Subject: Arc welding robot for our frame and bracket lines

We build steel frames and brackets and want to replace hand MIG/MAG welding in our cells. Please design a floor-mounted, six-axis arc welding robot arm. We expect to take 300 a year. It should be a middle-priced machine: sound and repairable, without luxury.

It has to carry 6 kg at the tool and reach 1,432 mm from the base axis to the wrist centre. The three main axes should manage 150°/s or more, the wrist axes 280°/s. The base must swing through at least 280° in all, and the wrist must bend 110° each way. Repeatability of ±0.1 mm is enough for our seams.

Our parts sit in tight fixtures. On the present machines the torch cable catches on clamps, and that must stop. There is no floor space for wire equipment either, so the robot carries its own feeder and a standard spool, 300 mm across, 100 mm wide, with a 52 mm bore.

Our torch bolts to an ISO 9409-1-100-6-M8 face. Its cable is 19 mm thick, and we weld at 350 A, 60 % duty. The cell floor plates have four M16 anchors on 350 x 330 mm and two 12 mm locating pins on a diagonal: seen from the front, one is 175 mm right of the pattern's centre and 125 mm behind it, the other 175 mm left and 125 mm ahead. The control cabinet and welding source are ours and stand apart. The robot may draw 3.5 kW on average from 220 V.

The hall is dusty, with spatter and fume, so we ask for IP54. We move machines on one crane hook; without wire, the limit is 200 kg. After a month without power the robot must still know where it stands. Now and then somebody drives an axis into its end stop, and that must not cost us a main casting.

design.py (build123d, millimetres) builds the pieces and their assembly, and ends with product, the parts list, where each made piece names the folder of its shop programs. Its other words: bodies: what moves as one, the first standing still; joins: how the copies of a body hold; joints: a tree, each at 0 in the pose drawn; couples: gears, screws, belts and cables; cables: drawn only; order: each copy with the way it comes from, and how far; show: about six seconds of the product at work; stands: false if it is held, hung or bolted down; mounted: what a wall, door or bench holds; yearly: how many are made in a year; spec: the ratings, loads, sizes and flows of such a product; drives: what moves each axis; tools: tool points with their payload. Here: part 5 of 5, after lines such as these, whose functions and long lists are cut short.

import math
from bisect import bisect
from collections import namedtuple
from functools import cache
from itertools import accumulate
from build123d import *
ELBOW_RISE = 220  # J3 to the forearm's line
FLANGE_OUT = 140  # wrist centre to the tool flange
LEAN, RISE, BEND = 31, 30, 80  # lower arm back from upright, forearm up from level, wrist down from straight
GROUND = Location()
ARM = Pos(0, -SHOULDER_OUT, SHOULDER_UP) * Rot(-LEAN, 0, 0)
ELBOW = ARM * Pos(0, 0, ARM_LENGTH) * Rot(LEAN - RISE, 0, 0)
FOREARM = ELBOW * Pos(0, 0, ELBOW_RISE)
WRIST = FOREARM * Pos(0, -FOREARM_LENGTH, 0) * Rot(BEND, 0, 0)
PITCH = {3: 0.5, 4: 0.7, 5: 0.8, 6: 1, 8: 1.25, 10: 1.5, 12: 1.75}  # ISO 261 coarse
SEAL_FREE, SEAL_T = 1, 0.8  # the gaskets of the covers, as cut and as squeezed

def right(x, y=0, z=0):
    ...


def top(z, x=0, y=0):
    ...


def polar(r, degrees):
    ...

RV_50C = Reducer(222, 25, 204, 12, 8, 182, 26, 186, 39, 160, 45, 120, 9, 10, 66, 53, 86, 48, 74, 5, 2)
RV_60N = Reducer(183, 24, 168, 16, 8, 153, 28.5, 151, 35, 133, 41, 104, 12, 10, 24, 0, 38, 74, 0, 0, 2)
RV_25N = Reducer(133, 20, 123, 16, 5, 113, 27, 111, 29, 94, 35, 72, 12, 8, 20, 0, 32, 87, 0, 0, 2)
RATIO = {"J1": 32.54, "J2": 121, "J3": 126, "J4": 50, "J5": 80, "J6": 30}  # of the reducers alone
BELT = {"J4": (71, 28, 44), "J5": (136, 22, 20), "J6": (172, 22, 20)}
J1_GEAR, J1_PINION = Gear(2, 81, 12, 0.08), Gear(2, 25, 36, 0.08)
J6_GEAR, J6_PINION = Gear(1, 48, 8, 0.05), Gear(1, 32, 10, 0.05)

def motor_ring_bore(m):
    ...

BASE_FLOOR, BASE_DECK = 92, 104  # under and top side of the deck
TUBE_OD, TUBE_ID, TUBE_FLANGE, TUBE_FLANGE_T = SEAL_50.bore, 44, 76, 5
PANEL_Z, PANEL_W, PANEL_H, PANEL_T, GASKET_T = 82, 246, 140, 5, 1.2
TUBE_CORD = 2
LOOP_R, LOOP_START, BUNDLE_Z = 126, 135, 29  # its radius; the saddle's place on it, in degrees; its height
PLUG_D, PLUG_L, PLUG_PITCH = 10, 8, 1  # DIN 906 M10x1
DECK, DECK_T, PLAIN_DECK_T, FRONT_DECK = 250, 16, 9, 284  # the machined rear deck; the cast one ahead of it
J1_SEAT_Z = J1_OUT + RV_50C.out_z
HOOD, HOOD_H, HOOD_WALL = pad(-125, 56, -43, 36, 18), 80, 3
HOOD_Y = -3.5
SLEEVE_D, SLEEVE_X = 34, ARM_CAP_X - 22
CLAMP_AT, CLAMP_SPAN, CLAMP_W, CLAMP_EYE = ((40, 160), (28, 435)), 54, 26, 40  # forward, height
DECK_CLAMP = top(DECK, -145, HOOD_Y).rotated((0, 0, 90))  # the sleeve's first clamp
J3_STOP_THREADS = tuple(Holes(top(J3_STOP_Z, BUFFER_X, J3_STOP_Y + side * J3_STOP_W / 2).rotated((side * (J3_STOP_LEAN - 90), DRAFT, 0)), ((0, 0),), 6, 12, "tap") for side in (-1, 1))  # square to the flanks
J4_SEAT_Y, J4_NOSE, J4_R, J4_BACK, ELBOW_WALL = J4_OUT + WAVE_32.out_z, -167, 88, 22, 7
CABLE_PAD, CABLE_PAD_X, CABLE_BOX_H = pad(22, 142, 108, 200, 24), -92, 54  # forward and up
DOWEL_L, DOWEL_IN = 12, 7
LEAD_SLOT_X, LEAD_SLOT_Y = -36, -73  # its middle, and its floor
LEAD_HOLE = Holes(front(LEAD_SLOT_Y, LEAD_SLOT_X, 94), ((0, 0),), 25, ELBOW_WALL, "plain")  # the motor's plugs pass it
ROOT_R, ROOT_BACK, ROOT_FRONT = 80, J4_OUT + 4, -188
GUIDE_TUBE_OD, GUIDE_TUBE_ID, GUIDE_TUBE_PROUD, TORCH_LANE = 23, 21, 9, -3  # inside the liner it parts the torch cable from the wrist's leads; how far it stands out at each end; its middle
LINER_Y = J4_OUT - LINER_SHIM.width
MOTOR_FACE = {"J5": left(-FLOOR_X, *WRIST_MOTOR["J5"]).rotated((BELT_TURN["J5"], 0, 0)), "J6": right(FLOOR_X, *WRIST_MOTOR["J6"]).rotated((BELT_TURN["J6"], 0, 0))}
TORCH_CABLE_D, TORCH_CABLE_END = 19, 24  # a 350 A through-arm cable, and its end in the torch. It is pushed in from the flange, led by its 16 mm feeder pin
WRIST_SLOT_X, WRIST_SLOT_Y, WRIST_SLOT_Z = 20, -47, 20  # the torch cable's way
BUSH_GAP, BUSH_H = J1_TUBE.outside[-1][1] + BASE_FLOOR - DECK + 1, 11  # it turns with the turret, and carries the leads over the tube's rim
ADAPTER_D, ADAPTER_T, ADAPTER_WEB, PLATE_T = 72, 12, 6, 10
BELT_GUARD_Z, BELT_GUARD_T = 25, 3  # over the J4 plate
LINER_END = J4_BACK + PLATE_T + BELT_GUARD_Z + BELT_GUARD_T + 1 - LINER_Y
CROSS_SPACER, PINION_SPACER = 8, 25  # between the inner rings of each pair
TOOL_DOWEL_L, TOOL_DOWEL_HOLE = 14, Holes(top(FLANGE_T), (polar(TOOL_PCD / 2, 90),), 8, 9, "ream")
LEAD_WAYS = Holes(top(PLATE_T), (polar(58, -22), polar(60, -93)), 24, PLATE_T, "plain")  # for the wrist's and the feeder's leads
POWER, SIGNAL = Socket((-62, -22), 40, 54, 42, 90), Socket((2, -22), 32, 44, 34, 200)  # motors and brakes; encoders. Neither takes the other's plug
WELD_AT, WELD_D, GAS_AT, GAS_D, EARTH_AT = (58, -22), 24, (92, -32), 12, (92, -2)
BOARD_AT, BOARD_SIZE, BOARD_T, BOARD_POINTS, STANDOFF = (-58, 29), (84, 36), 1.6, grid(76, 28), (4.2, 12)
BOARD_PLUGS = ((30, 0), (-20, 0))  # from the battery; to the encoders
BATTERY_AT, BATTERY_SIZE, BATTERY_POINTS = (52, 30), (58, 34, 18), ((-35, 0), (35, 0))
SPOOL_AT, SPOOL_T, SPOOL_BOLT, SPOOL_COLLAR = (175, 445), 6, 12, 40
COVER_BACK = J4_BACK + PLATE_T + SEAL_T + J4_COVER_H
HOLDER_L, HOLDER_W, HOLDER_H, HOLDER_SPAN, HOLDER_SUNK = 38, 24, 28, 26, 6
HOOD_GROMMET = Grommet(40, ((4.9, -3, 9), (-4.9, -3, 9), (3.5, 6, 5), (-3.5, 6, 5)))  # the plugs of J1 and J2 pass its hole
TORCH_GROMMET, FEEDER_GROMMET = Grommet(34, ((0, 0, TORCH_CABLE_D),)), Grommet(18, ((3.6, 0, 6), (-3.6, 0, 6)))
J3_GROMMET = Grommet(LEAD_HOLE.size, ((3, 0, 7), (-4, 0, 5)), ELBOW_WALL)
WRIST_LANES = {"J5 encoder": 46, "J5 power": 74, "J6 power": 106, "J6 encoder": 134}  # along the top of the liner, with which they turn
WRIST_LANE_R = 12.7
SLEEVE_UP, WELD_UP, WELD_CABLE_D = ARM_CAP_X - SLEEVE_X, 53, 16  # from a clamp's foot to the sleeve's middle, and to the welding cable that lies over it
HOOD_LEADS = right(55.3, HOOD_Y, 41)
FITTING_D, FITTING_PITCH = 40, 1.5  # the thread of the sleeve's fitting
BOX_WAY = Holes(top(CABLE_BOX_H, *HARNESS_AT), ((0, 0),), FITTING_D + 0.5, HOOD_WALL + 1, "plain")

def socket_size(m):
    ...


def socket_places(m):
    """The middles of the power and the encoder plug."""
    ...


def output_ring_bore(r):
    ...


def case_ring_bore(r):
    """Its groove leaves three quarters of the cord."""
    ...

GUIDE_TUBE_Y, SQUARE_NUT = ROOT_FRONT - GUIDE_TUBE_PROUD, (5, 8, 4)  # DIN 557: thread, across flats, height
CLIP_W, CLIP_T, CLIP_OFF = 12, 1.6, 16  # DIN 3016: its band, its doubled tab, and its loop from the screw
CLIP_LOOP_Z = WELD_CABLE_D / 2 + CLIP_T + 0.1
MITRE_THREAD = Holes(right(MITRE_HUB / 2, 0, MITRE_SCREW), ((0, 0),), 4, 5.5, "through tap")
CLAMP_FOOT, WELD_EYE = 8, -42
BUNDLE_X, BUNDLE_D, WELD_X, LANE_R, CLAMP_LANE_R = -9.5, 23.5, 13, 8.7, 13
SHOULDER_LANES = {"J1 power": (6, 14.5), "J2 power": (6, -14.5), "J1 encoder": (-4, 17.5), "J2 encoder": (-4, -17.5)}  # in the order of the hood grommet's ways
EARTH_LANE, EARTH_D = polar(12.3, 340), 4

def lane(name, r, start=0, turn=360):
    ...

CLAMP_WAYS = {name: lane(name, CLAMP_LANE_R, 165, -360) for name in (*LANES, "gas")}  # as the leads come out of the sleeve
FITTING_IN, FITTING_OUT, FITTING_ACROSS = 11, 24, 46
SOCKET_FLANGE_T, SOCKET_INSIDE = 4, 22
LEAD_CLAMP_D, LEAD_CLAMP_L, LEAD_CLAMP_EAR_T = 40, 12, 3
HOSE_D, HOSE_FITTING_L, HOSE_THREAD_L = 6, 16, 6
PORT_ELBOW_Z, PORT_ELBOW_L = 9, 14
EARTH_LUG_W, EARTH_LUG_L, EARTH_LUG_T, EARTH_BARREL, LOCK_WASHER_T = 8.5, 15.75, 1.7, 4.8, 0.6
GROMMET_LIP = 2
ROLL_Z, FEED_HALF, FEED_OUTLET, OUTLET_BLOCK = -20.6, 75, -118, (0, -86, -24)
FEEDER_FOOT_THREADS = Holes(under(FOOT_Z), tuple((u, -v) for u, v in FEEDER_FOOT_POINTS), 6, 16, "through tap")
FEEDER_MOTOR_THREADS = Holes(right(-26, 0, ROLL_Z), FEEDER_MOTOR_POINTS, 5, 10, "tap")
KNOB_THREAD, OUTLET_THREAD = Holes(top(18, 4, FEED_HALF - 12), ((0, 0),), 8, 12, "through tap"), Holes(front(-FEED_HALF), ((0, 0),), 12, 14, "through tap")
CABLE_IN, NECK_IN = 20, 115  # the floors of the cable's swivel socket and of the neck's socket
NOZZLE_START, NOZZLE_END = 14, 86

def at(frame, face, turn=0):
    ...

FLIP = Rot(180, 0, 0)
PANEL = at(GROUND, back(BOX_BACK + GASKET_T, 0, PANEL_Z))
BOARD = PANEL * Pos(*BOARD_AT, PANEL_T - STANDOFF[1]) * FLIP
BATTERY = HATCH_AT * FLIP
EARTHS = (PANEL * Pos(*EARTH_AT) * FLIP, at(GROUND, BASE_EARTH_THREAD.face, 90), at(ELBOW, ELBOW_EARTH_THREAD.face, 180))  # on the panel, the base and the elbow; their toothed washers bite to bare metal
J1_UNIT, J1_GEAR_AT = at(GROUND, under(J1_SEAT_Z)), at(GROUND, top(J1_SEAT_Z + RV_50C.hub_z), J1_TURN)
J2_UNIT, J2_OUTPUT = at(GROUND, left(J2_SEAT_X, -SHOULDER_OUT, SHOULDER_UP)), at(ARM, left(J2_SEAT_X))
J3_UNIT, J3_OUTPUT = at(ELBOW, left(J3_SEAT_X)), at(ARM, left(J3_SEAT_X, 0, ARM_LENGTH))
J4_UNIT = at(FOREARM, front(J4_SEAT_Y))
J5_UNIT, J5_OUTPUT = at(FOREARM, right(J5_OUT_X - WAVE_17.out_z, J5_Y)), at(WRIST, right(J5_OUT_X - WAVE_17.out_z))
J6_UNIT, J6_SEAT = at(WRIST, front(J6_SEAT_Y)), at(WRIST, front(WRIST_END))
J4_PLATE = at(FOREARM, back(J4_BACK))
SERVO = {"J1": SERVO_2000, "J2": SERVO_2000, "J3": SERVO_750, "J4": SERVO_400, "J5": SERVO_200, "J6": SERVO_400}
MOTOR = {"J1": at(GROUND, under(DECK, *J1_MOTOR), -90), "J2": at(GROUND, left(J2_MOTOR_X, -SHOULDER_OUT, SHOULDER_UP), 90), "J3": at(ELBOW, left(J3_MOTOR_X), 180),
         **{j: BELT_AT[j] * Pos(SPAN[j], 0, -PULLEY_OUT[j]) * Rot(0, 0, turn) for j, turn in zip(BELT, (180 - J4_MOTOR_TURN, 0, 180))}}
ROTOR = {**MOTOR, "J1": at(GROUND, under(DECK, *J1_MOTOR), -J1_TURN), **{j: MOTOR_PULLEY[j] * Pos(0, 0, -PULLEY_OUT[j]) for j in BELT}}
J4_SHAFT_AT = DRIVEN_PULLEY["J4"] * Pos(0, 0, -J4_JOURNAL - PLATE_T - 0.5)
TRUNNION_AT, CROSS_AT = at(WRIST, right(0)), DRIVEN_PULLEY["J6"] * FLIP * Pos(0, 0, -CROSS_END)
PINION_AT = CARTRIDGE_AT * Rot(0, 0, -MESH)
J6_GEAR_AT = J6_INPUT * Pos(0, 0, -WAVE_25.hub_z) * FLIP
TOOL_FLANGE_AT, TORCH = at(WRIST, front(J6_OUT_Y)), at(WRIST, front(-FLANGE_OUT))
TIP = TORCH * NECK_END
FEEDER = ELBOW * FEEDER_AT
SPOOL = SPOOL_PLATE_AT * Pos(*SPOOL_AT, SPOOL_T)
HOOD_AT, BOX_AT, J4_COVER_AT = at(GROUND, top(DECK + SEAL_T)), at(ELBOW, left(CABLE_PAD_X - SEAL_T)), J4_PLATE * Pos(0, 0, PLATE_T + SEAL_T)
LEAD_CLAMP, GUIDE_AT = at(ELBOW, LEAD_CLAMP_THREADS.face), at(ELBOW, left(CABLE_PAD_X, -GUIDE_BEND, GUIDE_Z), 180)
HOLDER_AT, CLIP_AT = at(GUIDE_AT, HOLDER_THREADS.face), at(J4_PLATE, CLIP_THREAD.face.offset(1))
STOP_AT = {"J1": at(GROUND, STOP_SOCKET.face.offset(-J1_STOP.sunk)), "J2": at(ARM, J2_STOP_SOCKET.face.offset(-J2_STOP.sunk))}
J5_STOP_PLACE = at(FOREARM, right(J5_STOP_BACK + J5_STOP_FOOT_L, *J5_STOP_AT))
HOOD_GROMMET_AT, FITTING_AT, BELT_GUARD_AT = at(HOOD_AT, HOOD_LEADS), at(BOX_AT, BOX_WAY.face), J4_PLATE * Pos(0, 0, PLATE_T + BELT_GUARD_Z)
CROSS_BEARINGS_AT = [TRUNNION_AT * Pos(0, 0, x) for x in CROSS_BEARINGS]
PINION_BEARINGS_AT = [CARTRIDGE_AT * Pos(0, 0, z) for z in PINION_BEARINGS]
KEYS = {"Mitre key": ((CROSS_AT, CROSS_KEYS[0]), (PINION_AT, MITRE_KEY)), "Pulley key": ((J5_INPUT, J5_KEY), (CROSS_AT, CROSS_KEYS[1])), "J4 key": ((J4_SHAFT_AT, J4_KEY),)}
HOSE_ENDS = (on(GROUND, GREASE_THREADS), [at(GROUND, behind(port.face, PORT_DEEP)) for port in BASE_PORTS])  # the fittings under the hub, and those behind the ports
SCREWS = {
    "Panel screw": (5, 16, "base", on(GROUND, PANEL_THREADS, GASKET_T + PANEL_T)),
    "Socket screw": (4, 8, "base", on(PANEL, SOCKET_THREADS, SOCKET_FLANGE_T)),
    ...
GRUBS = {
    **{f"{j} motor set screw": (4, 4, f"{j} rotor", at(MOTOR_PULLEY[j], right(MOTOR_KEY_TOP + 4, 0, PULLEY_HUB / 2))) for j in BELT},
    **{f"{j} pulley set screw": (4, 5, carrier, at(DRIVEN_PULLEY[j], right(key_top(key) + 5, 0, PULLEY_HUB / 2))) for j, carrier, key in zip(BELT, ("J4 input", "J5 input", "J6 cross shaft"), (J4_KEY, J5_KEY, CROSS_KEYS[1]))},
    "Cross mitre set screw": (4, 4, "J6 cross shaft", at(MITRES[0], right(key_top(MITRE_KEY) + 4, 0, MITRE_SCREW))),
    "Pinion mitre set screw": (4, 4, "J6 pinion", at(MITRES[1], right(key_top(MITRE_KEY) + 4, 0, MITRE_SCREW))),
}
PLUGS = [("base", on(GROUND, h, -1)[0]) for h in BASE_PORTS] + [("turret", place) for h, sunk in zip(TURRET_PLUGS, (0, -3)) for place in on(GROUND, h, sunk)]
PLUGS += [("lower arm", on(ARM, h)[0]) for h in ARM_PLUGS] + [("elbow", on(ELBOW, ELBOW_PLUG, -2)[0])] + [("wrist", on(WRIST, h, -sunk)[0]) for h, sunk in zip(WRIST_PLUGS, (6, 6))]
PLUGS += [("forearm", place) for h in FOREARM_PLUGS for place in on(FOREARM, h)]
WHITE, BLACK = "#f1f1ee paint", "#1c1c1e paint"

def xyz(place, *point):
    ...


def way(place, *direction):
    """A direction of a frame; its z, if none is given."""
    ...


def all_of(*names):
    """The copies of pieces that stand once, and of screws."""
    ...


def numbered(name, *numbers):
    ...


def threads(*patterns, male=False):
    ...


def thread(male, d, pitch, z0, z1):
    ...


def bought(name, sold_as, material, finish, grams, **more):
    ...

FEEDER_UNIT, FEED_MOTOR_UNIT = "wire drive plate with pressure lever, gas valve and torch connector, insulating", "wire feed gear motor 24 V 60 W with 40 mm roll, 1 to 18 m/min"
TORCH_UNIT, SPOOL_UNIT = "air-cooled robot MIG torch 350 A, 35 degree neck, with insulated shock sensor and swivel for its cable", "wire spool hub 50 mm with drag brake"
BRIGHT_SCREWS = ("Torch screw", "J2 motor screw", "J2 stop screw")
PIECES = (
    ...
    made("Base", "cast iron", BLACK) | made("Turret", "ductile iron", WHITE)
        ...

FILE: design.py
    | bought("Pinion spacer", f"bearing spacer, bore 10.1, outside 13, {PINION_SPACER} long", "steel", "bright steel", 10.2)
    | bought("Plate washer", "heavy washer DIN 7349 4.3 x 12 x 1.6, 300 HV", "steel", "zinc steel", 1.2) | bought("J4 motor washer", "heavy washer DIN 7349 5.3 x 15 x 2, 300 HV", "steel", "zinc steel", 2.4)
    | bought("J4 motor nut", "square nut DIN 557 M5, class 8", "steel", "zinc steel", 1.4, threads=thread(False, 5, PITCH[5], 0, SQUARE_NUT[2])) | {"Clip washer": {"bought": "ISO7089 M5"}}
    | bought("Guide tube", f"PTFE tube {GUIDE_TUBE_OD} x {GUIDE_TUBE_ID}, cut to length, ends flared", "PTFE", "white plastic", 39)
    | bought("Cable holder", "two-part cable clamp for 16 mm, ribbed, for two M5 screws", "PA6", "black plastic", 20) | bought("Cable clip", "rubber-lined P-clip DIN 3016, 16 x 12, for M5", "steel", "black rubber", 8)
    | {k: v for name, ((_, key), *_) in KEYS.items() for k, v in bought(name, f"parallel key DIN6885 A {key.size} x {key.size} x {key.length}", "steel C45", "bright steel", round(0.0073 * key.size**2 * key.length, 1)).items()}
    | bought("Mitre gear", "mitre gear, module 1.25, 20 teeth, bore 10 with keyway, hardened", "case-hardened steel", "bright steel", 26, threads=threads(MITRE_THREAD))
    | bought("Shim", "shim ring DIN 988 10 x 13 x 0.5", "steel", "bright steel", 0.2) | {"Dowel": {"bought": f"ISO2338 4x{DOWEL_L}"}, "Tool dowel": {"bought": f"ISO2338 8x{TOOL_DOWEL_L}"}, "Stand-off": {"bought": f"STANDOFF M3x{STANDOFF[1]}"}, "Spool nut": {"bought": "ISO7040 M12"}}
    | bought("Liner shim", "shim ring DIN 988 48 x 60 x 1.5", "steel", "bright steel", 12) | bought("Spacer", f"round spacer for M4, {BELT_GUARD_Z} long, outside 8", "aluminium", "aluminium", 2.4)
    | bought("J1 lip seal", "rotary shaft seal 50 x 72 x 8, type A, nbr", "rubber NBR", "black rubber", 24) | bought("J6 lip seal", "rotary shaft seal 28 x 40 x 7, type A, nbr", "rubber NBR", "black rubber", 10)
    | bought("Cross lip seal", "rotary shaft seal 14 x 22 x 4, type A, fkm", "rubber FKM", "black rubber", 2) | bought("Bore cap", "end cap seal 40 x 4, rubber-covered", "rubber NBR", "black rubber", 5)
    | {f"{j} motor O-ring": {"bought": f"ORING {motor_ring_bore(SERVO[j]):g}x{SERVO[j].cord}"} for j in ("J1", "J2", "J3")}
    | {f"{j} {seal} O-ring": {"bought": f"ORING {bore_of(r):g}x{r.cord}"} for j, r in (("J1", RV_50C), ("J2", RV_60N), ("J3", RV_25N)) for seal, bore_of in (("output", output_ring_bore), ("case", case_ring_bore))}
    | {"J1 tube O-ring": {"bought": f"ORING {TUBE_OD}x{TUBE_CORD}"}}
    | bought("Plug", "taper screw plug DIN 906 M10x1", "steel", "zinc steel", 3, threads=thread(True, PLUG_D, PLUG_PITCH, 0, -PLUG_L))
    | bought("Hub fitting", "straight push-in grease fitting M6 for 6 mm hose", "brass", "nickel", 7, threads=thread(True, 6, PITCH[6], 0, -HOSE_THREAD_L))
    | bought("Port fitting", "swivel elbow push-in grease fitting M10x1 for 6 mm hose", "brass", "nickel", 16, threads=thread(True, PLUG_D, PLUG_PITCH, 0, -HOSE_THREAD_L))
    | bought("J1 stop sleeve", "polyurethane tube 30 x 22, 95 Shore A, cut to length", "polyurethane rubber", "black plastic", 9) | bought("J2 stop sleeve", "polyurethane tube 28 x 20, 95 Shore A, cut to length", "polyurethane rubber", "#dcdcda plastic", 8)
    | bought("J3 buffer", "polyurethane bump stop 25 x 20, 92 Shore A, with M6 stud", "polyurethane", "#dcdcda plastic", 21, threads=thread(True, 6, 1, 0, -10)) | bought("Sleeve clamp", "two-part holder for corrugated conduit, size 29, with two side eyes", "PA6", "black plastic", 45)
    | bought("Saddle", "strain relief saddle with a split rubber insert for six leads and a 23 mm bundle", "PA6", "black plastic", 36)
    | bought("Sleeve fitting", "divisible straight fitting M40x1.5 for two-part corrugated conduit, size 29", "PA6", "black plastic", 25, threads=thread(True, FITTING_D, FITTING_PITCH, 0, -FITTING_IN))
    | bought("Sleeve fitting nut", "hex lock nut M40x1.5, 46 across flats, 5 high", "brass", "nickel", 24, threads=thread(False, FITTING_D, FITTING_PITCH, 0, 5))
    | bought("Panel socket", "keyed circular flange socket, size 40, 42 mixed contacts, 500 V, the largest for 35 A", "aluminium", "grey steel", 140)
    | bought("Signal socket", "keyed circular flange socket, size 32, 37 signal contacts, shielded, 60 V 5 A", "aluminium", "grey steel", 85)
    | bought("Lead clamp", "divisible strain relief frame with a slit rubber insert for ten leads", "PA6", "black plastic", 18)
    | bought("Welding socket", "insulated welding panel socket 50-70, 400 A", "brass", "black plastic", 110, threads=thread(True, WELD_D, 1.5, 0, -16)) | bought("Welding socket nut", "panel nut M24x1.5", "brass", "brass", 18, threads=thread(False, WELD_D, 1.5, 0, 6))
    | bought("Gas fitting", "bulkhead push-in fitting M12x1 for 6 mm hose", "brass", "nickel", 22, threads=thread(True, GAS_D, 1, 0, -22)) | bought("Gas fitting nut", "panel nut M12x1", "brass", "nickel", 5, threads=thread(False, GAS_D, 1, 0, 5))
    | bought("Earth lug", "crimped tube lug for 4 mm2, M5 hole", "copper", "tin", 2) | bought("Earth lock washer", "toothed lock washer DIN 6798 A5.3", "spring steel", "zinc steel", 0.3)
    | bought("Hood grommet", "split seal insert for four leads, for a 40 mm hole", "rubber", "black rubber", 9) | bought("Torch grommet", "split seal insert for one lead, for a 34 mm hole", "rubber", "black rubber", 6)
    | bought("Feeder grommet", "split seal insert for two leads, for an 18 mm hole", "rubber", "black rubber", 2) | bought("J3 grommet", "split seal insert for two leads, for a 25 mm hole", "rubber", "black rubber", 5)
    | bought("Forearm grommet", "split seal insert for four leads and a 23 mm tube, for a 52 mm hole", "rubber", "black rubber", 20) | bought("Mouth seal", "split drop-in seal insert for a size 29 conduit and one 16 mm lead", "rubber", "black rubber", 11)
    | bought("Battery pack", "encoder battery box, 2 x ER14505 in parallel, 3.6 V 4.8 Ah, not rechargeable, each with its fuse and diode", "ABS", "black plastic", 55)
    | bought("Spool axle", SPOOL_UNIT, "steel", "zinc steel", 380, threads=thread(True, SPOOL_BOLT, 1.75, 0, -22)) | bought("Spool hub", SPOOL_UNIT, "PA6", "black plastic", 210)
    | bought("Feeder plate", FEEDER_UNIT, "PA6-GF30", "#e4e4e2 plastic", 950, threads=threads(FEEDER_FOOT_THREADS, KNOB_THREAD, OUTLET_THREAD)) | bought("Feeder motor", FEED_MOTOR_UNIT, "steel", BLACK, 2400, threads=threads(FEEDER_MOTOR_THREADS))
    | bought("Feeder knob", FEEDER_UNIT, "steel", "black plastic", 60, threads=threads(KNOB_THREAD, male=True)) | bought("Feeder outlet", FEEDER_UNIT, "brass", "brass", 280, threads=threads(OUTLET_THREAD, male=True)) | bought("Feed roll", FEED_MOTOR_UNIT, "steel", "blackened steel", 180)
    | bought("Shock sensor", TORCH_UNIT, "aluminium", "#2a2a2c paint", 1450) | bought("Neck nut", TORCH_UNIT, "PA6-GF30", "black plastic", 110) | bought("Neck collar", TORCH_UNIT, "brass", "brass", 22)
    | bought("Torch neck", TORCH_UNIT, "copper", "#2a2a2c plastic", 420) | bought("Diffuser", TORCH_UNIT, "brass", "#efe4cc plastic", 55) | bought("Contact tip", TORCH_UNIT, "copper", "copper", 12) | bought("Nozzle", TORCH_UNIT, "copper", "nickel", 70)
    | {name: {"bought": f"ISO4762 M{size}x{length}", "finish": "blackened steel" if size > 5 and name not in BRIGHT_SCREWS else "zinc steel"} for name, (size, length, *_) in SCREWS.items()}
    | {name: {"bought": f"ISO4026 M{size}x{length}"} for name, (size, length, *_) in GRUBS.items()}
)


def motor_case(joint):
    return all_of(f"{joint} stator", f"{joint} brake", f"{joint} encoder")


def unit(joint):
    return all_of(f"{joint} reducer case", f"{joint} reducer output", f"{joint} reducer input")


TORCH_PARTS = all_of("Shock sensor", "Neck nut", "Neck collar", "Torch neck", "Diffuser", "Contact tip", "Nozzle")
FEEDER_PARTS = all_of("Feeder plate", "Feeder knob", "Feeder outlet")
BODIES = {
    "base": all_of("Base", "J1 reducer output", "J1 output O-ring", "J1 cable tube", "J1 tube O-ring") + numbered("Hub fitting", 1, 2) + numbered("Port fitting", 1, 2),
    "turret": all_of("Turret", "J1 reducer case", "J1 motor O-ring", "J1 lip seal", "J1 bearing outer", "J1 bush", "J1 case O-ring", "Turret hood", "Hood gasket", "Mouth seal", "Hood grommet", "Spool plate", "Spool brace", "Guard disc", "Guard band", "Spool axle", "Spool nut", "J2 reducer case", "J2 case O-ring", "J2 motor O-ring")
    + motor_case("J1") + motor_case("J2") + numbered("Sleeve clamp", 3),
    "lower arm": all_of("Lower arm", "J2 reducer output", "J2 output O-ring", "J3 reducer output", "J3 output O-ring", "J2 clamp ring", "J3 clamp ring", "Shoulder cap", "Shoulder gasket", "Elbow cap", "Elbow gasket", "J2 stop", "J2 stop sleeve")
    + numbered("Sleeve clamp", 1, 2) + numbered("J3 buffer", 1, 2),
    "elbow": all_of("Elbow housing", "J3 reducer case", "J3 case O-ring", "J3 motor O-ring", "Cable box", "Sleeve fitting", "Sleeve fitting nut", "J4 reducer case", "J4 plate", "J4 bearing outer", "J4 belt", "J4 belt guard", "J4 cover",
                    "Box gasket", "J4 gasket", "Lead clamp", "Cable guide", "Cable holder", "Cable clip", "Clip washer", "J3 grommet", "Torch grommet", "Feeder grommet", "Feeder bracket", "Feeder motor") + motor_case("J3") + motor_case("J4") + numbered("Spacer", 1, 2, 3) + numbered("Dowel", 3, 4) + ["Earth lock washer-3", "Earth lug-3"] + FEEDER_PARTS
    + numbered("J4 motor washer", 1, 2, 3, 4) + numbered("J4 motor nut", 1, 2, 3, 4),

    "forearm": all_of("Forearm", "J5 stop", "J4 reducer output", "J4 liner", "Liner shim", "Guide tube", "Forearm grommet", "Right cover", "Left cover", "J5 reducer case", "J5 bearing outer", "J5 belt", "J6 belt") + numbered("Motor plate", 1, 2)
    + numbered("Cover gasket", 1, 2) + numbered("Plate washer", *range(1, 9)) + motor_case("J5") + motor_case("J6"),
    "wrist": all_of("Wrist body", "J5 reducer output", "Trunnion", "J5 bearing inner", "Bore cap", "Cartridge", "Cross lip seal", "J6 lip seal", "J6 seat", "J6 reducer case") + numbered("Cross bearing outer", 1, 2) + numbered("Wrist bearing outer", 1, 2) + numbered("Dowel", 1, 2),
    "flange": all_of("Tool flange", "J6 reducer output", "J6 liner", "Tool dowel") + TORCH_PARTS,
    "J1 input": all_of("J1 reducer input", "J1 gear", "J1 bearing inner"), "J1 rotor": all_of("J1 rotor", "J1 pinion", "End washer"),
    "J2 rotor": all_of("J2 rotor", "J2 reducer input"), "J3 rotor": all_of("J3 rotor", "J3 reducer input"),
    "J4 input": all_of("J4 reducer input", "J4 adapter", "J4 shaft", "J4 bearing inner", "J4 key", "J4 pulley"), "J5 input": all_of("J5 reducer input", "Pulley key", "J5 pulley"), "J6 input": all_of("J6 reducer input", "J6 gear"),
    "J6 cross shaft": all_of("Cross shaft", "Mitre gear", "Mitre key", "Cross spacer", "Shim", "J6 pulley") + ["Pulley key-2"] + numbered("Cross bearing inner", 1, 2),
    "J6 pinion": ["Pinion shaft-1", "Mitre gear-2", "Mitre key-2", "Pinion spacer-1", "Shim-2"] + numbered("Wrist bearing inner", 1, 2),
    **{f"{j} rotor": all_of(f"{j} rotor", f"{j} motor pulley") for j in BELT},
    "feed roll": ["Feed roll-1"], "spool hub": ["Spool hub-1"],
}
for name, (_, _, carrier, _) in (SCREWS | GRUBS).items():
    BODIES[carrier] += all_of(name)
for k, (carrier, _) in enumerate(PLUGS):
    BODIES[carrier].append(f"Plug-{k + 1}")


def hinge(name, fixed, moves, place, limits=None, posed=0):
    """A hinge about the z of a place; its limits are counted from the home pose."""
    return {"name": name, "type": "hinge", "on": fixed, "moves": moves, "at": xyz(place), "axis": way(place), **({"range": [a - posed for a in limits]} if limits else {})}


JOINTS = [
    hinge("J1", "base", "turret", at(GROUND, top(J1_SEAT_Z)), (-165, 165)),
    hinge("J2", "turret", "lower arm", J2_UNIT, (-135, 75), LEAN),
    hinge("J3", "lower arm", "elbow", J3_UNIT, (-83, 170), RISE - LEAN),
    # The torch cable turns in the torch's swivel, so J4 and J6 keep their ranges with it. Its bow holds the length that J5 draws on, up as well as down, even at the 126 degrees that an overrun reaches.
    hinge("J4", "elbow", "forearm", J4_UNIT, (-180, 180)),
    hinge("J5", "forearm", "wrist", J5_UNIT, (-112, 112), BEND),
    hinge("J6", "wrist", "flange", J6_UNIT, (-360, 360)),
    *(hinge(f"{j} rotor", carrier, f"{j} rotor", ROTOR[j]) for j, carrier in zip(SERVO, ("turret", "turret", "elbow", "elbow", "forearm", "forearm"))),
    hinge("J1 input", "turret", "J1 input", J1_UNIT), hinge("J4 input", "elbow", "J4 input", J4_SHAFT_AT), hinge("J5 input", "forearm", "J5 input", J5_UNIT * FLIP), hinge("J6 input", "wrist", "J6 input", J6_UNIT),
    hinge("J6 pinion", "wrist", "J6 pinion", PINION_BEARINGS_AT[0]), hinge("J6 cross shaft", "wrist", "J6 cross shaft", CROSS_BEARINGS_AT[0]),
    hinge("wire feed", "elbow", "feed roll", at(FEEDER, right(0, 0, ROLL_Z))), hinge("spool", "turret", "spool hub", SPOOL) | {"holds_by": ["Spool hub-1", "Spool axle-1"]},
]


def through_unit(joint, follower, sense):
    return {"follows": follower, "drive": joint, "ratio": sense * RATIO[joint], "between": all_of(f"{joint} reducer input", f"{joint} reducer output"), "unit": True}


COUPLES = [
    # A cycloidal unit's input and output turn the same way in its case; at J1 and J3 the output stands and the case turns.
    through_unit("J1", "J1 input", 1), through_unit("J2", "J2 rotor", 1), through_unit("J3", "J3 rotor", -1), through_unit("J4", "J4 input", 1), through_unit("J5", "J5 input", 1), through_unit("J6", "J6 input", -1),
    {"follows": "J1 rotor", "drive": "J1 input", "ratio": -J1_GEAR.teeth / J1_PINION.teeth, "between": ["J1 pinion-1", "J1 gear-1"]},
    {"follows": "J6 pinion", "drive": "J6 input", "ratio": -J6_GEAR.teeth / J6_PINION.teeth, "between": ["Pinion shaft-1", "J6 gear-1"]},
    {"follows": "J6 cross shaft", "drive": "J6 pinion", "ratio": -1, "between": ["Mitre gear-1", "Mitre gear-2"]},
    # The J6 belt passes J5, so the J6 motor turns with that joint too, as its drive says; here it follows the cross shaft alone
    *({"follows": f"{j} rotor", "drive": driven, "between": all_of(f"{j} motor pulley", f"{j} pulley"), "belt": f"{j} belt-1"} for j, driven in zip(BELT, ("J4 input", "J5 input", "J6 cross shaft"))),
]


def put(copies, place=None, side=1, travel=60):
    """Brings copies in along the z of a place, from that side."""
    return {"put": [copies] if isinstance(copies, str) else copies, **({"from": [side * c for c in way(place)], "travel": travel} if place else {})}


def drive_in(name):
    if name in GRUBS:
        return put(f"{name}-1", GRUBS[name][3], 1, 40 if GRUBS[name][0] > 4 else 12)
    return put(all_of(name), SCREWS[name][3][0], 1, SCREWS[name][1] + 10)


def group(name, *steps):
    return {"group": name, "steps": list(steps)}


def motor(joint):
    return motor_case(joint) + [f"{joint} rotor-1"]


def key_step(name, k):
    return put(f"{name}-{k}", at(KEYS[name][k - 1][0], right(0)), 1, 8)


def belt_steps(joint, outward, *key):
    """The motor is then drawn out by its pulley to tension the belt, and its screws are tightened."""
    return [key_step(*key), put(f"{joint} pulley-1", outward), drive_in(f"{joint} pulley set screw"), {"put": [f"{joint} belt-1"], "in_place": "wound"}]  # the endless belt goes on with its pulley


def motor_pulley_steps(joint):
    return [put(f"{joint} motor pulley-1", MOTOR[joint]), drive_in(f"{joint} motor set screw")]


def direct_motor_steps(joint):
    """The reducer's input gear is bolted to the motor's shaft, and goes in with it."""
    return [group(f"{joint} motor", put(motor(joint)), put(f"{joint} reducer input-1", MOTOR[joint]), drive_in(f"{joint} input screw")),
            put(f"{joint} motor O-ring-1", MOTOR[joint], -1, 120), put(f"@{joint} motor", MOTOR[joint], -1, 280), drive_in(f"{joint} motor screw")]


def plug_steps(body, travel):
    return [put(f"Plug-{k}", place, 1, travel) for k, (carrier, place) in enumerate(PLUGS, 1) if carrier == body]


def reducer_steps(joint, place):
    """A cycloidal unit, without its input gear, goes into its barrel."""
    return [group(f"{joint} reducer", put(unit(joint)[:2]), put(f"{joint} case O-ring-1", place, -1, 25)), put(f"@{joint} reducer", place, 1, 70), drive_in(f"{joint} case screw"), put(f"{joint} output O-ring-1", place, 1, 10)]


def stop_steps(joint, place):
    return [group(f"{joint} stop", put(f"{joint} stop-1"), put(f"{joint} stop sleeve-1", place, 1, 35)), put(f"@{joint} stop", place, 1, 80), drive_in(f"{joint} stop screw")]


def earth_steps(k, screw_name):
    return [put(f"Earth lock washer-{k + 1}", EARTHS[k], 1, 10), put(f"Earth lug-{k + 1}", EARTHS[k], 1, 10), drive_in(screw_name)]


def bearing(name, k=1):
    return [f"{name} outer-{k}", f"{name} inner-{k}"]


# The harness is pulled in before the hood, the panel and the covers are screwed down; cables have no step here
ORDER = [
    put("Base-1"), *stop_steps("J1", GROUND), *(put(f"Port fitting-{k}", place, 1, 20) for k, place in enumerate(HOSE_ENDS[1], 1)),
    group("J1 reducer", put(unit("J1")), put("J1 gear-1", GROUND), drive_in("J1 gear screw"), put(bearing("J1 bearing"), GROUND, 1, 20), put("J1 case O-ring-1", J1_UNIT, -1, 80), put("J1 output O-ring-1", J1_UNIT, 1, 10)),
    group("turret", put("Turret-1"), put("J1 lip seal-1", J1_UNIT, 1, 110), put("@J1 reducer", J1_UNIT, 1, 120), drive_in("J1 case screw")),
    put("@turret", GROUND, 1, 120), drive_in("J1 output screw"), put("J1 tube O-ring-1", GROUND, -1, 100), put("J1 cable tube-1", GROUND, -1, 270), drive_in("J1 tube screw"),
    put(numbered("Hub fitting", 1, 2), GROUND, -1, 20), put("Saddle-1", GROUND, -1), drive_in("Saddle screw"), *earth_steps(1, "Base earth screw"),
    group("J1 motor", put(motor("J1")), put("J1 pinion-1", MOTOR["J1"]), put("End washer-1", MOTOR["J1"], 1, 10), drive_in("J1 pinion screw")),
    put("J1 motor O-ring-1", GROUND, 1, 20), put("@J1 motor", GROUND, 1, 100), drive_in("J1 motor screw"),
    put("J1 bush-1", GROUND, 1, 20), put("Sleeve clamp-3", GROUND), drive_in("Deck clamp screw"),
    group("hood", put("Turret hood-1"), put("Hood grommet-1", HOOD_GROMMET_AT, 1, 12), put("Mouth seal-1", GROUND, -1, 70)),
    put("Hood gasket-1", GROUND, 1, 20), {"put": ["@hood"], "path": [[0, 0, 60], [-300, 0, 0]]}, put(all_of("Hood screw"), GROUND, 1, 300),
    *reducer_steps("J2", J2_UNIT),
    group("lower arm", put("Lower arm-1"), *stop_steps("J2", J2_UNIT * FLIP), *(put(f"J3 buffer-{k + 1}", at(ARM, h.face), 1, 20) for k, h in enumerate(J3_STOP_THREADS)), *plug_steps("lower arm", 80)),
    put("@lower arm", J2_UNIT), put("J2 clamp ring-1", J2_UNIT, 1, 80), drive_in("J2 output screw"),
    *direct_motor_steps("J2"),
    group("J4 reducer", put(unit("J4")), put("J4 adapter-1", J4_SHAFT_AT, 1, 20), drive_in("J4 adapter screw"), put("J4 shaft-1", J4_SHAFT_AT, 1, 20), drive_in("J4 shaft screw")),
    group("J4 plate", put("J4 plate-1"), put(bearing("J4 bearing"), J4_PLATE, -1, 20), put(motor("J4"), J4_PLATE, -1), *motor_pulley_steps("J4"),
          put(numbered("J4 motor nut", 1, 2, 3, 4), J4_PLATE, -1, 130), put(numbered("J4 motor washer", 1, 2, 3, 4), J4_PLATE, 1, 30), drive_in("J4 motor screw")),  # they are tightened once the belt is on
    group("elbow", put("Elbow housing-1"), *reducer_steps("J3", J3_UNIT), *plug_steps("elbow", 20),
          put("@J4 reducer", J4_UNIT, 1, 240), drive_in("J4 case screw"), put(numbered("Dowel", 3, 4), J4_PLATE, 1, 20), put("@J4 plate", J4_PLATE, 1, 180), drive_in("J4 plate screw"),
          *belt_steps("J4", J4_PLATE, "J4 key", 1)),
    put("@elbow", J3_UNIT, -1), put("J3 clamp ring-1", J3_UNIT, 1, 80), drive_in("J3 output screw"),
    *direct_motor_steps("J3"),
    put("Liner shim-1", J4_UNIT, 1, 10), put("J4 liner-1", J4_UNIT, 1, 260), put("Forearm-1", J4_UNIT, 1, 30), drive_in("J4 output screw"), *plug_steps("forearm", 20), put("J3 grommet-1", J4_UNIT),
    put("Guide tube-1", J4_UNIT, 1, 280), put("Forearm grommet-1", J4_UNIT, 1, 20),  # the wrist's leads pass the liner first, with their plugs on
    group("J6 pinion", put("Pinion shaft-1"), put(bearing("Wrist bearing", 2), PINION_AT, -1), put("Pinion spacer-1", PINION_AT, -1), put("Cartridge-1", PINION_AT, -1), put(bearing("Wrist bearing", 1), PINION_AT, -1, 30),
          put("Shim-2", PINION_AT, -1, 20), key_step("Mitre key", 2), put("Mitre gear-2", PINION_AT, -1, 20), drive_in("Pinion mitre set screw")),
    group("wrist", put("Wrist body-1"), put("J6 lip seal-1", J6_UNIT, 1, 30), *plug_steps("wrist", 20)),
    put("J5 stop-1", J5_STOP_PLACE, 1, 40), put("@wrist", J4_UNIT, 1, 150), put(unit("J5"), J5_UNIT, -1), drive_in("J5 case screw"), drive_in("J5 output screw"), put("Bore cap-1", TRUNNION_AT, 1, 70),
    put("@J6 pinion", PINION_AT, 1, 80), drive_in("Cartridge screw"),
    group("cross shaft", put("Cross shaft-1"), put(bearing("Cross bearing", 1), TRUNNION_AT), key_step("Mitre key", 1), put("Mitre gear-1", TRUNNION_AT, -1, 20), drive_in("Cross mitre set screw")),
    group("trunnion", put("Trunnion-1"), put(bearing("J5 bearing"), TRUNNION_AT, 1, 30), put("Cross lip seal-1", TRUNNION_AT, -1, 30), put("@cross shaft", TRUNNION_AT, -1),
          put("Cross spacer-1", TRUNNION_AT, 1, 45), put(bearing("Cross bearing", 2), TRUNNION_AT, 1, 35), put("Shim-1", TRUNNION_AT, 1, 30)),
    put("@trunnion", TRUNNION_AT), drive_in("Trunnion screw"),
    put(numbered("Dowel", 1, 2), J6_UNIT, 1, 20), put("J6 seat-1", J6_UNIT, 1, 30), drive_in("J6 seat screw"),  # trunnion, seat and reducer are set on flange sealant
    group("J6 reducer", put(unit("J6")), put("J6 gear-1", J6_GEAR_AT, 1, 20), drive_in("J6 gear screw")), put("@J6 reducer", J6_UNIT), drive_in("J6 case screw"),
    put("Tool flange-1", J6_UNIT, 1, 20), drive_in("Flange screw"), put("J6 liner-1", J6_UNIT, 1, 100), put("Tool dowel-1", J6_UNIT, 1, 20),
    *(step for k, j in enumerate(MOTOR_FACE, 1) for step in (
        group(f"{j} motor", put(motor(j)), put(f"Motor plate-{k}", MOTOR[j], 1, 40), drive_in(f"{j} motor screw"), *motor_pulley_steps(j)),
        put(f"@{j} motor", MOTOR[j], 1, 150), *belt_steps(j, MOTOR[j], "Pulley key", k), put(numbered("Plate washer", *range(4 * k - 3, 4 * k + 1)), MOTOR[j], 1, 30), drive_in(f"{j} plate screw"))),
    group("panel", put("Connector panel-1"), put(numbered("Stand-off", 1, 2, 3, 4), PANEL, 1, 20), put(all_of("Panel socket", "Signal socket"), PANEL, 1, 30), drive_in("Socket screw"),
          *earth_steps(0, "Earth screw"),
          put(all_of("Welding socket", "Gas fitting"), PANEL, 1, 40), put(all_of("Welding socket nut", "Gas fitting nut"), PANEL, -1, 40),
          put("Battery board-1", BOARD, 1, 20), drive_in("Board screw")),
    put("Panel gasket-1", PANEL, 1, 10), put("@panel", PANEL), drive_in("Panel screw"),
    group("battery", put("Battery hatch-1"), put("Battery pack-1", BATTERY, 1, 20), drive_in("Battery screw")), put("Hatch gasket-1", PANEL, 1, 10), put("@battery", PANEL, 1, 30), drive_in("Hatch screw"),
    *plug_steps("base", 20), *plug_steps("turret", 20),
    put(all_of("Shoulder gasket", "Elbow gasket"), J2_UNIT, 1, 10), put(all_of("Shoulder cap", "Elbow cap"), J2_UNIT, 1, 20), drive_in("Cap screw"), put(numbered("Sleeve clamp", 1, 2), J2_UNIT, 1, 20), drive_in("Clamp screw"),
    put("Lead clamp-1", BOX_AT, 1, 20), drive_in("Lead clamp screw"), *earth_steps(2, "Elbow earth screw"), put("Box gasket-1", BOX_AT, 1, 30),
    group("cable box", put("Cable box-1"), put("Sleeve fitting-1", BOX_AT, 1, 20), put("Sleeve fitting nut-1", BOX_AT, -1)), put("@cable box", BOX_AT, 1, 30), drive_in("Cable box screw"),
    put("J4 gasket-1", J4_PLATE, 1, 40), put(numbered("Spacer", 1, 2, 3), J4_PLATE, 1, 30), put("J4 belt guard-1", J4_PLATE, 1, 20), drive_in("Belt guard screw"),
    group("J4 cover", put("J4 cover-1"), put(all_of("Torch grommet", "Feeder grommet"), J4_PLATE, 1, 12)), put("@J4 cover", J4_PLATE, 1, 40), drive_in("J4 cover screw"),
    group("cable guide", put("Cable guide-1"), put("Cable holder-1", HOLDER_AT, 1, 20), drive_in("Holder screw")), put("@cable guide", GUIDE_AT, 1, 30), drive_in("Guide screw"),
    put("Clip washer-1", CLIP_AT, 1, 10), put("Cable clip-1", CLIP_AT, 1, 20), drive_in("Clip screw"),
    put("Cover gasket-1", TRUNNION_AT, 1, 40), put("Right cover-1", TRUNNION_AT), drive_in("Right cover screw"), put("Cover gasket-2", TRUNNION_AT, -1, 40), put("Left cover-1", TRUNNION_AT, -1), drive_in("Left cover screw"),
    put("Feeder bracket-1", J4_PLATE, 1, 30), drive_in("Bracket screw"),
    group("feeder", put(FEEDER_PARTS), put(all_of("Feeder motor", "Feed roll"), TRUNNION_AT, -1), drive_in("Feeder motor screw")), put("@feeder", FEEDER, 1, 30), drive_in("Feeder screw"),
    group("guard", put("Guard disc-1"), put("Guard band-1", SPOOL, 1, 20)),
    group("spool holder", put("Spool plate-1"), put("Spool brace-1", SPOOL, -1, 20), drive_in("Brace screw"), put("@guard", SPOOL, 1, 20), drive_in("Guard screw"), put(all_of("Spool axle", "Spool hub"), SPOOL, 1, 40), put("Spool nut-1", SPOOL, -1, 30)),
    put("@spool holder", SPOOL, 1, 90), drive_in("Spool plate screw"), drive_in("Brace foot screw"),
    put(TORCH_PARTS, TORCH, 1, 20), drive_in("Torch screw"),
]

BEARING_FITS = (("J1 bearing", 1, "J1 gear-1", "Turret-1"), ("J4 bearing", 1, "J4 shaft-1", "J4 plate-1"), ("J5 bearing", 1, "Trunnion-1", "Forearm-1"), ("Cross bearing", 2, "Cross shaft-1", "Trunnion-1"), ("Wrist bearing", 2, "Pinion shaft-1", "Cartridge-1"))
JOINS = [
    ["J1 lip seal-1", "Turret-1", "press"], ["J6 lip seal-1", "Wrist body-1", "press"], ["Bore cap-1", "Wrist body-1", "press"],
    ["J5 stop-1", "Forearm-1", "press"], ["Cross lip seal-1", "Trunnion-1", "press"], ["J1 bush-1", "Turret-1", "press"], ["Guide tube-1", "Forearm grommet-1", "press"], *([f"{j} stop sleeve-1", f"{j} stop-1", "press"] for j in STOP_AT),
    ["Hood grommet-1", "Turret hood-1", "press"], ["Torch grommet-1", "J4 cover-1", "press"], ["Feeder grommet-1", "J4 cover-1", "press"], ["J3 grommet-1", "Elbow housing-1", "press"], ["Forearm grommet-1", "Forearm-1", "press"],
    *([f"{name} inner-{k}", shaft, "press"] for name, count, shaft, _ in BEARING_FITS for k in range(1, count + 1)),
    *([f"{name} outer-{k}", seat, "glue"] for name, count, _, seat in BEARING_FITS for k in range(1, count + 1)), ["J6 liner-1", "Tool flange-1", "glue"], ["Cross spacer-1", "Cross shaft-1", "glue"],  # retaining compound
    *([f"Dowel-{k}", seat, "press"] for k, seat in enumerate(["Wrist body-1"] * 2 + ["Elbow housing-1"] * 2, 1)), ["Tool dowel-1", "Tool flange-1", "press"],
    *([copy, "Connector panel-1", "press"] for copy in numbered("Stand-off", 1, 2, 3, 4)),
    ["Guard band-1", "Guard disc-1", "glue"],  # solvent-cemented, polycarbonate to polycarbonate
]


def servo_drive(joint, rated, peak, speed, **more):
    return {"joint": joint, "by": all_of(f"{joint} stator", f"{joint} rotor"), "rated": rated, "peak": peak, "speed": speed, "brake": True, **more}


# ================================================================ cables
FRAME = {"base": GROUND, "turret": GROUND, "lower arm": ARM, "elbow": ELBOW, "forearm": FOREARM, "wrist": WRIST}
X, Y, Z = Vector(1, 0, 0), Vector(0, 1, 0), Vector(0, 0, 1)


def via(link, point, direction=None):
    """A point of a cable's way, and its direction there, in the frame of a link."""
    return [link, xyz(FRAME[link], *point)] + ([way(FRAME[link], *direction)] if direction else [])


def into_plug(link, joint, k, side):
    """The end of a lead in a motor's power (0) or encoder (1) plug; side: the face that it enters, in the motor's frame."""
    m = SERVO[joint]
    return [link, xyz(MOTOR[joint], *(Vector(socket_places(m)[k]) + side * (socket_size(m) / 2 + 2 * abs(side.Y)))), way(MOTOR[joint], *-side)]


def from_panel(at, depth, u=0, v=0):
    return ["base", xyz(PANEL, at[0] + u, at[1] + v, PANEL_T - depth), way(PANEL, *-Z)]


def beside(course, u, v):
    """The way of one lead of a bundle, so far off the bundle's middle; at its start, u lies toward +x."""
    ahead, points = Vector(course[0][2]), []
    across = (X - ahead * ahead.X).normalized()
    for link, point, direction in course:
        before, ahead = ahead, Vector(direction)
        across -= (before + ahead) * (across.dot(ahead) / (1 + before.dot(ahead)))
        points.append([link, [round(c, 2) for c in Vector(point) + across * u + ahead.cross(across) * v], direction])
    return points


def bend(a, b):
    """Two points of a way on one link, and between them the middle of a round bend."""
    p, u, q, v = (Vector(c) for c in (*a[1:], *b[1:]))
    middle = (p + q) / 2 + (u - v) * (q - p).length / (8 * math.cos(math.radians(u.get_angle(v)) / 4) ** 2)
    return [a, [a[0], [round(c, 2) for c in middle], [round(c, 4) for c in (q - p).normalized()]], b]


def cable(d, *through, finish="black rubber"):
    return {"d": d, "finish": finish, "through": list(through)}


SLEEVE_Z, LEADS_Z = DECK + SLEEVE_UP, DECK + SEAL_T + HOOD_LEADS.origin.Z
BOX_Y, BOX_Z, BOX_X = -BOX_WAY.face.origin.X, BOX_WAY.face.origin.Y, CABLE_PAD_X - SEAL_T - CABLE_BOX_H
SLEEVE = [
    *(via("turret", (DECK_CLAMP.origin.X + x, HOOD_Y, SLEEVE_Z), -X) for x in (30, -CLAMP_W / 2)), via("turret", (-252, -123, 258), (0.05, -1, -0.1)), via("turret", (-238, -232, 350), (0.05, -0.1, 1)),
    via("lower arm", (-226, -32, 40), (0.05, 0.2, 1)), *(via("lower arm", (SLEEVE_X, -f, z), Z) for f, z in CLAMP_AT), via("lower arm", (-232, -38, 565), (-0.15, -0.3, 1)),
    via("elbow", (-276, -134, 103), (0.3, 0, 0.95)), *(via("elbow", (BOX_X - x, BOX_Y, BOX_Z), X) for x in (FITTING_OUT, 5)),
]


RISE_R = BASE_FLOOR - TUBE_FLANGE_T - BUNDLE_Z  # of the bend from the loop up into the tube
LOOP = [*(via("base", (*polar(LOOP_R, a), BUNDLE_Z), (*polar(1, a + 90), 0)) for a in (LOOP_START - 4, LOOP_START + 4, *range(180, 361, 45))),
        *(via("base", Vector(LOOP_R / 2, RISE_R, BUNDLE_Z) + polar(LOOP_R / 2, a), (*polar(1, a + 90), 0)) for a in (0, 60, 120, 180))]


def up_the_tube(u, v):
    """The leads lie loose from the saddle round the loop to the hood, make a quarter turn round each other, and share the twist of J1."""
    low, middle = (Vector(u, v).rotate(Axis.Z, turn) for turn in (-90, -45))
    *loop, last = beside(LOOP, low.X, low.Y)
    return [*loop, *bend(last, via("base", (low.X, low.Y, BASE_FLOOR - TUBE_FLANGE_T), Z)), via("base", (middle.X, middle.Y, (BASE_FLOOR + DECK) / 2), Z)]


def out_of_the_tube(u, v, onward, z=DECK + BUSH_GAP):
    return [*up_the_tube(u, v), *bend(via("turret", (u, v, z), Z), onward)]


UP_THE_ARM = [*out_of_the_tube(BUNDLE_X, 0, via("turret", (BUNDLE_X - 36, HOOD_Y / 2, DECK + 38), -X)), *SLEEVE, via("elbow", (BOX_X + FITTING_IN, BOX_Y, BOX_Z), X)]
J3_SLEEVE = [via("elbow", (LEAD_SLOT_X, -97, 72), -Z), via("elbow", (-6, -98, 4), (0.6, 0, -0.8)), via("elbow", (96, -55, -100), (0.62, 0.72, -0.3))]
WAY = [xyz(ELBOW.inverse() * J4_PLATE, u, v, 0)[::2] for u, v in LEAD_WAYS.points]  # x and z of the ways through the J4 plate
LINER_BACK = LINER_Y + LINER_END


def from_socket(socket, u=0, v=0):
    return from_panel(socket.at, SOCKET_INSIDE, u * socket.d / TUBE_ID, v * socket.d / TUBE_ID)


def to_elbow(name):
    """From the panel round the loop, up the J1 tube, through the sleeve and through the clamp in the cable box."""
    first = from_panel(GAS_AT, 22) if name == "gas" else from_socket(POWER if "power" in name else SIGNAL, *lane(name, LANE_R))
    return [first, *beside(UP_THE_ARM, *lane(name, LANE_R)), *(["elbow", xyz(LEAD_CLAMP, *CLAMP_WAYS[name], z), way(LEAD_CLAMP, *-Z)] for z in (LEAD_CLAMP_L, 0))]


def to_turret(name, socket):
    """Beside the others up the J1 tube, and out of the hood."""
    (u, v), (y, z, _) = SHOULDER_LANES[name], HOOD_GROMMET.ways[list(SHOULDER_LANES).index(name)]
    inside, outside = (via("turret", (HOOD_LEADS.origin.X + x, HOOD_Y + y, LEADS_Z + z), X) for x in (-5, 2))
    return [from_socket(socket, -u, v), *out_of_the_tube(u, v, inside, DECK - 6), outside]


def to_j3(name, k):
    """On through way k of the grommet in the elbow's slot, and down the small sleeve."""
    u, z = J3_GROMMET.ways[k][0], LEAD_HOLE.face.origin.Z
    return [*to_elbow(name), via("elbow", (LEAD_SLOT_X + u, LEAD_SLOT_Y + 32, z + 24), -Z),
            *(via("elbow", (LEAD_SLOT_X + u, LEAD_SLOT_Y + y, z), -Y) for y in (ELBOW_WALL + 1, -GROMMET_LIP)), *beside(J3_SLEEVE, u, 0)]


# In the J4 cover the wrist's four leads lie two by two in a spiral, which winds up and opens like a clock spring over J4's full turn
COIL_R, COIL_PITCH, COIL_STEP, COIL_Y = 44, 13, 6.5, COVER_BACK - HOOD_WALL - 11.5  # its first radius, and what it loses in a turn; from lead to lead; its lower layer
COIL_START, COIL_END = 262, 570  # in degrees from +x toward the top; the end is counted on from each lead's lane


def to_forearm(name):
    """On through the J4 plate, round the spiral and forward through the liner."""
    (u, v), (x, z), outer, upper = polar(WRIST_LANE_R, WRIST_LANES[name]), WAY[0], "J6" in name, "power" in name
    x, z, coil = x - COIL_STEP * (outer - 0.5), z + COIL_STEP * (upper - 0.5), []
    for turn in ((COIL_END + WRIST_LANES[name] - COIL_START) * k / 8 for k in range(9)):
        (a, b), (da, db) = polar(COIL_R + COIL_STEP * outer - COIL_PITCH * turn / 360, COIL_START + turn), polar(1, COIL_START + turn + 93)
        coil.append(via("elbow", (a, COIL_Y + COIL_STEP * upper, ELBOW_RISE + b), (da, 0, db)))
    (a, b), (da, db) = polar(WRIST_LANE_R + 0.8, WRIST_LANES[name] - 40), polar(1.2, WRIST_LANES[name] + 80)  # it dives into the liner at a slant
    return [*to_elbow(name), via("elbow", (x + 6, -40, z - 18), (0, 1, 0.5)), *(via("elbow", (x, y, z), Y) for y in (J4_BACK, J4_BACK + PLATE_T + 8)), *coil,
            via("forearm", (a, LINER_BACK + 2, b), (da, -1, db)), *(via("forearm", (u, y, v), -Y) for y in (LINER_BACK - 30, ROOT_FRONT - GROMMET_LIP))]


def to_feeder(name, k):
    """On through the J4 plate and way k of the feeder's grommet."""
    (x, z), (u, v, _) = WAY[1], FEEDER_GROMMET.ways[k]
    return [*to_elbow(name), via("elbow", (-45 - u, BOX_Y + 8, BOX_Z + v), (1, 0.25, 0.05)), via("elbow", (x - u, J4_BACK - 10, z + v), Y), via("elbow", (x - u, COVER_BACK + 2, z + v), Y)]


def on_feeder(point, direction):
    return ["elbow", xyz(FEEDER, *point), way(FEEDER, *direction)]


def earth_lead(k, *through, link="base"):
    return cable(EARTH_D, from_socket(POWER), *through, [link, xyz(EARTHS[k], -EARTH_LUG_L, 0, LOCK_WASHER_T + EARTH_BARREL / 2), way(EARTHS[k], *X)], finish="#8aa81e rubber")


def over_j4_shaft(y):
    return [via("elbow", (-54, y, 204), (0.1, 0, 1)), via("elbow", (8, y, 274), X)]


def in_holder(y):
    return ["elbow", xyz(HOLDER_AT, 0, y, HOLDER_H / 2), way(HOLDER_AT, *-Y)]


def in_clip(y):
    return ["elbow", xyz(CLIP_AT, CLIP_OFF, -y, CLIP_LOOP_Z), way(CLIP_AT, *-Y)]


BLOCK = Vector(OUTLET_BLOCK)
# The welding cable runs in free air beside the sleeve, with a loop of its own at J2 and at J3. That at J3 stays outboard of the lower arm and ends in the guide; from there it is clipped along the elbow
WELDING = [
    from_panel(WELD_AT, 30), *out_of_the_tube(WELD_X, 0, via("turret", (WELD_X - 58, HOOD_Y / 2, DECK + 59), -X), DECK - 4), *(via("turret", (DECK_CLAMP.origin.X + x, HOOD_Y, DECK + WELD_UP), -X) for x in (30, -CLAMP_W / 2)),
    via("turret", (-238, -76, 314), (-0.15, -1, 0.15)), via("turret", (-236, -150, 375), (0.1, -0.25, 1)), via("lower arm", (-224, 10, 50), (0.05, 0, 1)), *(via("lower arm", (SLEEVE_X, -f - WELD_EYE, z), Z) for f, z in CLAMP_AT),
    via("lower arm", (-225, -5, 540), (-0.6, 0, 1)), via("elbow", (-344, -56, 85), (-0.05, -0.4, 1)), in_holder(HOLDER_W / 2), in_holder(-HOLDER_W / 2),
    via("elbow", (-105, -43, 263), (1.1, 1, 0.7)), in_clip(-CLIP_W / 2), in_clip(CLIP_W / 2), *bend(via("elbow", (-88, 140, 228), (0, 1, -0.9)), on_feeder(BLOCK - 15 * X, X)),
]
# The torch cable carries current, gas, wire and the shock sensor's pair. Its bow in the forearm holds the length that J5 draws on: 570 from the root to the wrist, of which 130 degrees up take 558.
TORCH_CABLE = [
    on_feeder((0, FEED_OUTLET, 0), -Y), via("elbow", (0, COVER_BACK + 2, ELBOW_RISE), -Y), *(via("forearm", (0, y, TORCH_LANE + 0.9), -Y) for y in (LINER_BACK, GUIDE_TUBE_Y)),
    via("forearm", (50, -345, -53), (0, -1, 0.05)), via("forearm", (-24, -457, -4), (-0.75, -1, 1.35)), via("forearm", (-17, -550, 44), (0.3, -1, 0)),
    via("wrist", (0, WRIST_SLOT_Y, 0), -Y), via("wrist", (0, -FLANGE_OUT - CABLE_IN, 0), -Y),
]

# The sleeves are tied where they end, and the leads to their neighbours; ties, the spool and the wire's conduit to the feeder are not drawn
CABLES = [
    cable(SLEEVE_D, *SLEEVE), cable(18, *J3_SLEEVE), cable(TUBE_ID, *LOOP[2:]),  # two-part conduit; a small sleeve; a loose wear sleeve round the loop
    cable(9, *to_turret("J1 power", POWER), via("turret", (103, 34, 336), (-0.15, 0.2, 1)), into_plug("turret", "J1", 0, -X)),
    cable(5, *to_turret("J1 encoder", SIGNAL), via("turret", (135, 75, 400), (0.2, 0.5, 0.85)), into_plug("turret", "J1", 1, Y)),
    cable(9, *to_turret("J2 power", POWER), via("turret", (135, -62, 315), (0.7, -0.5, 0.5)), into_plug("turret", "J2", 0, -X)),
    cable(5, *to_turret("J2 encoder", SIGNAL), via("turret", (160, -85, 315), (0.8, -0.45, 0.35)), into_plug("turret", "J2", 1, -X)),
    cable(7, *to_j3("J3 power", 0), into_plug("elbow", "J3", 0, Y)),
    cable(5, *to_j3("J3 encoder", 1), via("elbow", (128, -26, -142), (0.7, 0.7, 0)), into_plug("elbow", "J3", 1, Y)),
    cable(6, *to_elbow("J4 power"), *over_j4_shaft(-68), into_plug("elbow", "J4", 0, Y)),
    cable(5, *to_elbow("J4 encoder"), *over_j4_shaft(-90), into_plug("elbow", "J4", 1, Y)),
    cable(6, *to_forearm("J5 power"), via("forearm", (4, -260, 12), -Y), into_plug("forearm", "J5", 0, X)),
    cable(5, *to_forearm("J5 encoder"), via("forearm", (22, -260, 12), (0.25, -1, 0.05)), into_plug("forearm", "J5", 1, X)),
    cable(6, *to_forearm("J6 power"), into_plug("forearm", "J6", 0, -X)),
    cable(5, *to_forearm("J6 encoder"), into_plug("forearm", "J6", 1, -X)),
    cable(WELD_CABLE_D, *WELDING), cable(TORCH_CABLE_D, *TORCH_CABLE),
    cable(6, *to_feeder("gas", 1), on_feeder(BLOCK + (8, -9, -4), Y)),
    cable(6, *to_feeder("feeder", 0), on_feeder((-50, -95, -52), (-0.5, 0.85, 0.1)), on_feeder((-72, -42, ROLL_Z), Y)),
    earth_lead(0, via("base", (0, 160, 78), -X)), earth_lead(1), earth_lead(2, *beside(UP_THE_ARM, *EARTH_LANE), via("elbow", (CABLE_PAD_X - 15, BOX_Y + 23.5, BOX_Z), (0.8, 0.6, 0)), link="elbow"),
    cable(3, ["base", xyz(BATTERY, 0, 0, BATTERY_SIZE[2]), way(BATTERY)], via("base", (-55, 192, 98), -Z), via("base", (0, 168, 74), X), via("base", (40, 195, 98), (0, 0.6, 1)), ["base", xyz(BOARD, *BOARD_PLUGS[0], 8), way(BOARD, *-Z)]),  # its slack lets the hatch come out
    cable(4, ["base", xyz(BOARD, *BOARD_PLUGS[1], 8), way(BOARD)], ["base", xyz(PANEL, *SIGNAL.at, PANEL_T - SOCKET_INSIDE), way(PANEL)]),
    *(cable(HOSE_D, *(["base", xyz(hub, 0, 0, z), way(hub)] for z in (4, HOSE_FITTING_L)), ["base", xyz(port, 8, -14, 96), way(port, 0.3, 0, -1)],
            ["base", xyz(port, 13, -38, 38), way(port, -0.2, 0, -1)], *(["base", xyz(port, 0, -y, PORT_ELBOW_Z), way(port, *Y)] for y in (PORT_ELBOW_L, 2)), finish="white plastic") for hub, port in zip(*HOSE_ENDS)),  # the J1 grease hoses
]
product = {
    "name": "Six-axis arc welding robot",
    "yearly": 300,
    "pieces": PIECES,
    "bodies": BODIES,
    "joins": JOINS,
    "joints": JOINTS,
    "couples": COUPLES,
    # Each rating is the lesser of the reducer's and of what motor and gearing give.
    "drives": [servo_drive("J1", 490, 1225, 175), servo_drive("J2", 600, 1500, 175), servo_drive("J3", 240, 612, 185), servo_drive("J4", 65, 195, 330), servo_drive("J5", 22, 43, 360), servo_drive("J6", 27, 50, 600, **{"with": "J5"}),
               {"joint": "wire feed", "by": ["Feeder motor-1", "Feed roll-1"], "rated": 2.5, "peak": 5, "speed": 860}],
    "tools": [{"on": "Tool flange-1", "at": xyz(TORCH), "payload_kg": 6}],
    # Supply and drivers stand in the controller's cabinet; its stop button and the torch's shock sensor drop the drivers' contactor, and the brakes close.
    # Rails: motor phases 220 V AC (power socket, 35 A contacts); brakes 24 V 3.2 A in all (power socket); encoders 5 V 0.9 A and feeder 24 V 3 A (signal socket);
    #   encoder backup 3.6 V 0.2 mA (battery pack, through the battery board to the signal socket); welding current 350 A at 60 % (welding socket); earth (power socket to the panel, the base and the elbow, 4 mm2; to turret and forearm by their motors' earth cores).
    # J1, J2: 2 kW drivers, 10 A rated and 28 A peak, leads 4 x 1.5 + 2 x 0.5 mm2 for the brake, d 9. J3: 750 W driver, 12 A peak, 4 x 0.75 + 2 x 0.3, d 7.
    # J4, J6: 400 W drivers; J5: 200 W; 8 A peak at most, 4 x 0.5 + 2 x 0.3, d 6. Each encoder: its driver's input, 3 shielded pairs (5 V, data, battery), d 5. All are torsion cable, and run unbroken from the panel's sockets to the motors' own keyed plugs.
    # Feeder motor, gas valve and shock sensor: the welding source's feeder output and the stop circuit, d 6, on through the torch cable. Gas hose d 6.
    # Welding cable 70 mm2, d 16, outside the sleeve: 271 A rms of the 355 A that it bears in free air. Torch cable 350 A, d 19.
    "cables": CABLES,
    "order": ORDER,
    "show": [
        {"move": {"J1": -30, "J2": -45, "J3": 8, "J5": -12}, "seconds": 1.5},
        {"move": {"J1": 30, "J4": 25, "J6": -190, "wire feed": 1440}, "seconds": 2.5, "steady": True},
        {"move": {"J1": 45, "J2": -20, "J3": 25, "J4": -35, "J5": -45, "J6": 190}, "seconds": 1.2},
        {"move": {"J1": 0, "J2": 0, "J3": 0, "J4": 0, "J5": 0, "J6": 0}, "seconds": 1.3},
    ],
    "stands": False,
    "mounted": ["Base-1"],
    "spec": {"grams": 157000, "volts": 220, "watts": 3500, "ip": 54,
             "flows": [{"of": "argon", "bar": 0.2, "in": xyz(TORCH, 0, 0, CABLE_IN + 4), "out": xyz(TIP, 6, 0, NOZZLE_END - 4), "bore": 2}]},
}
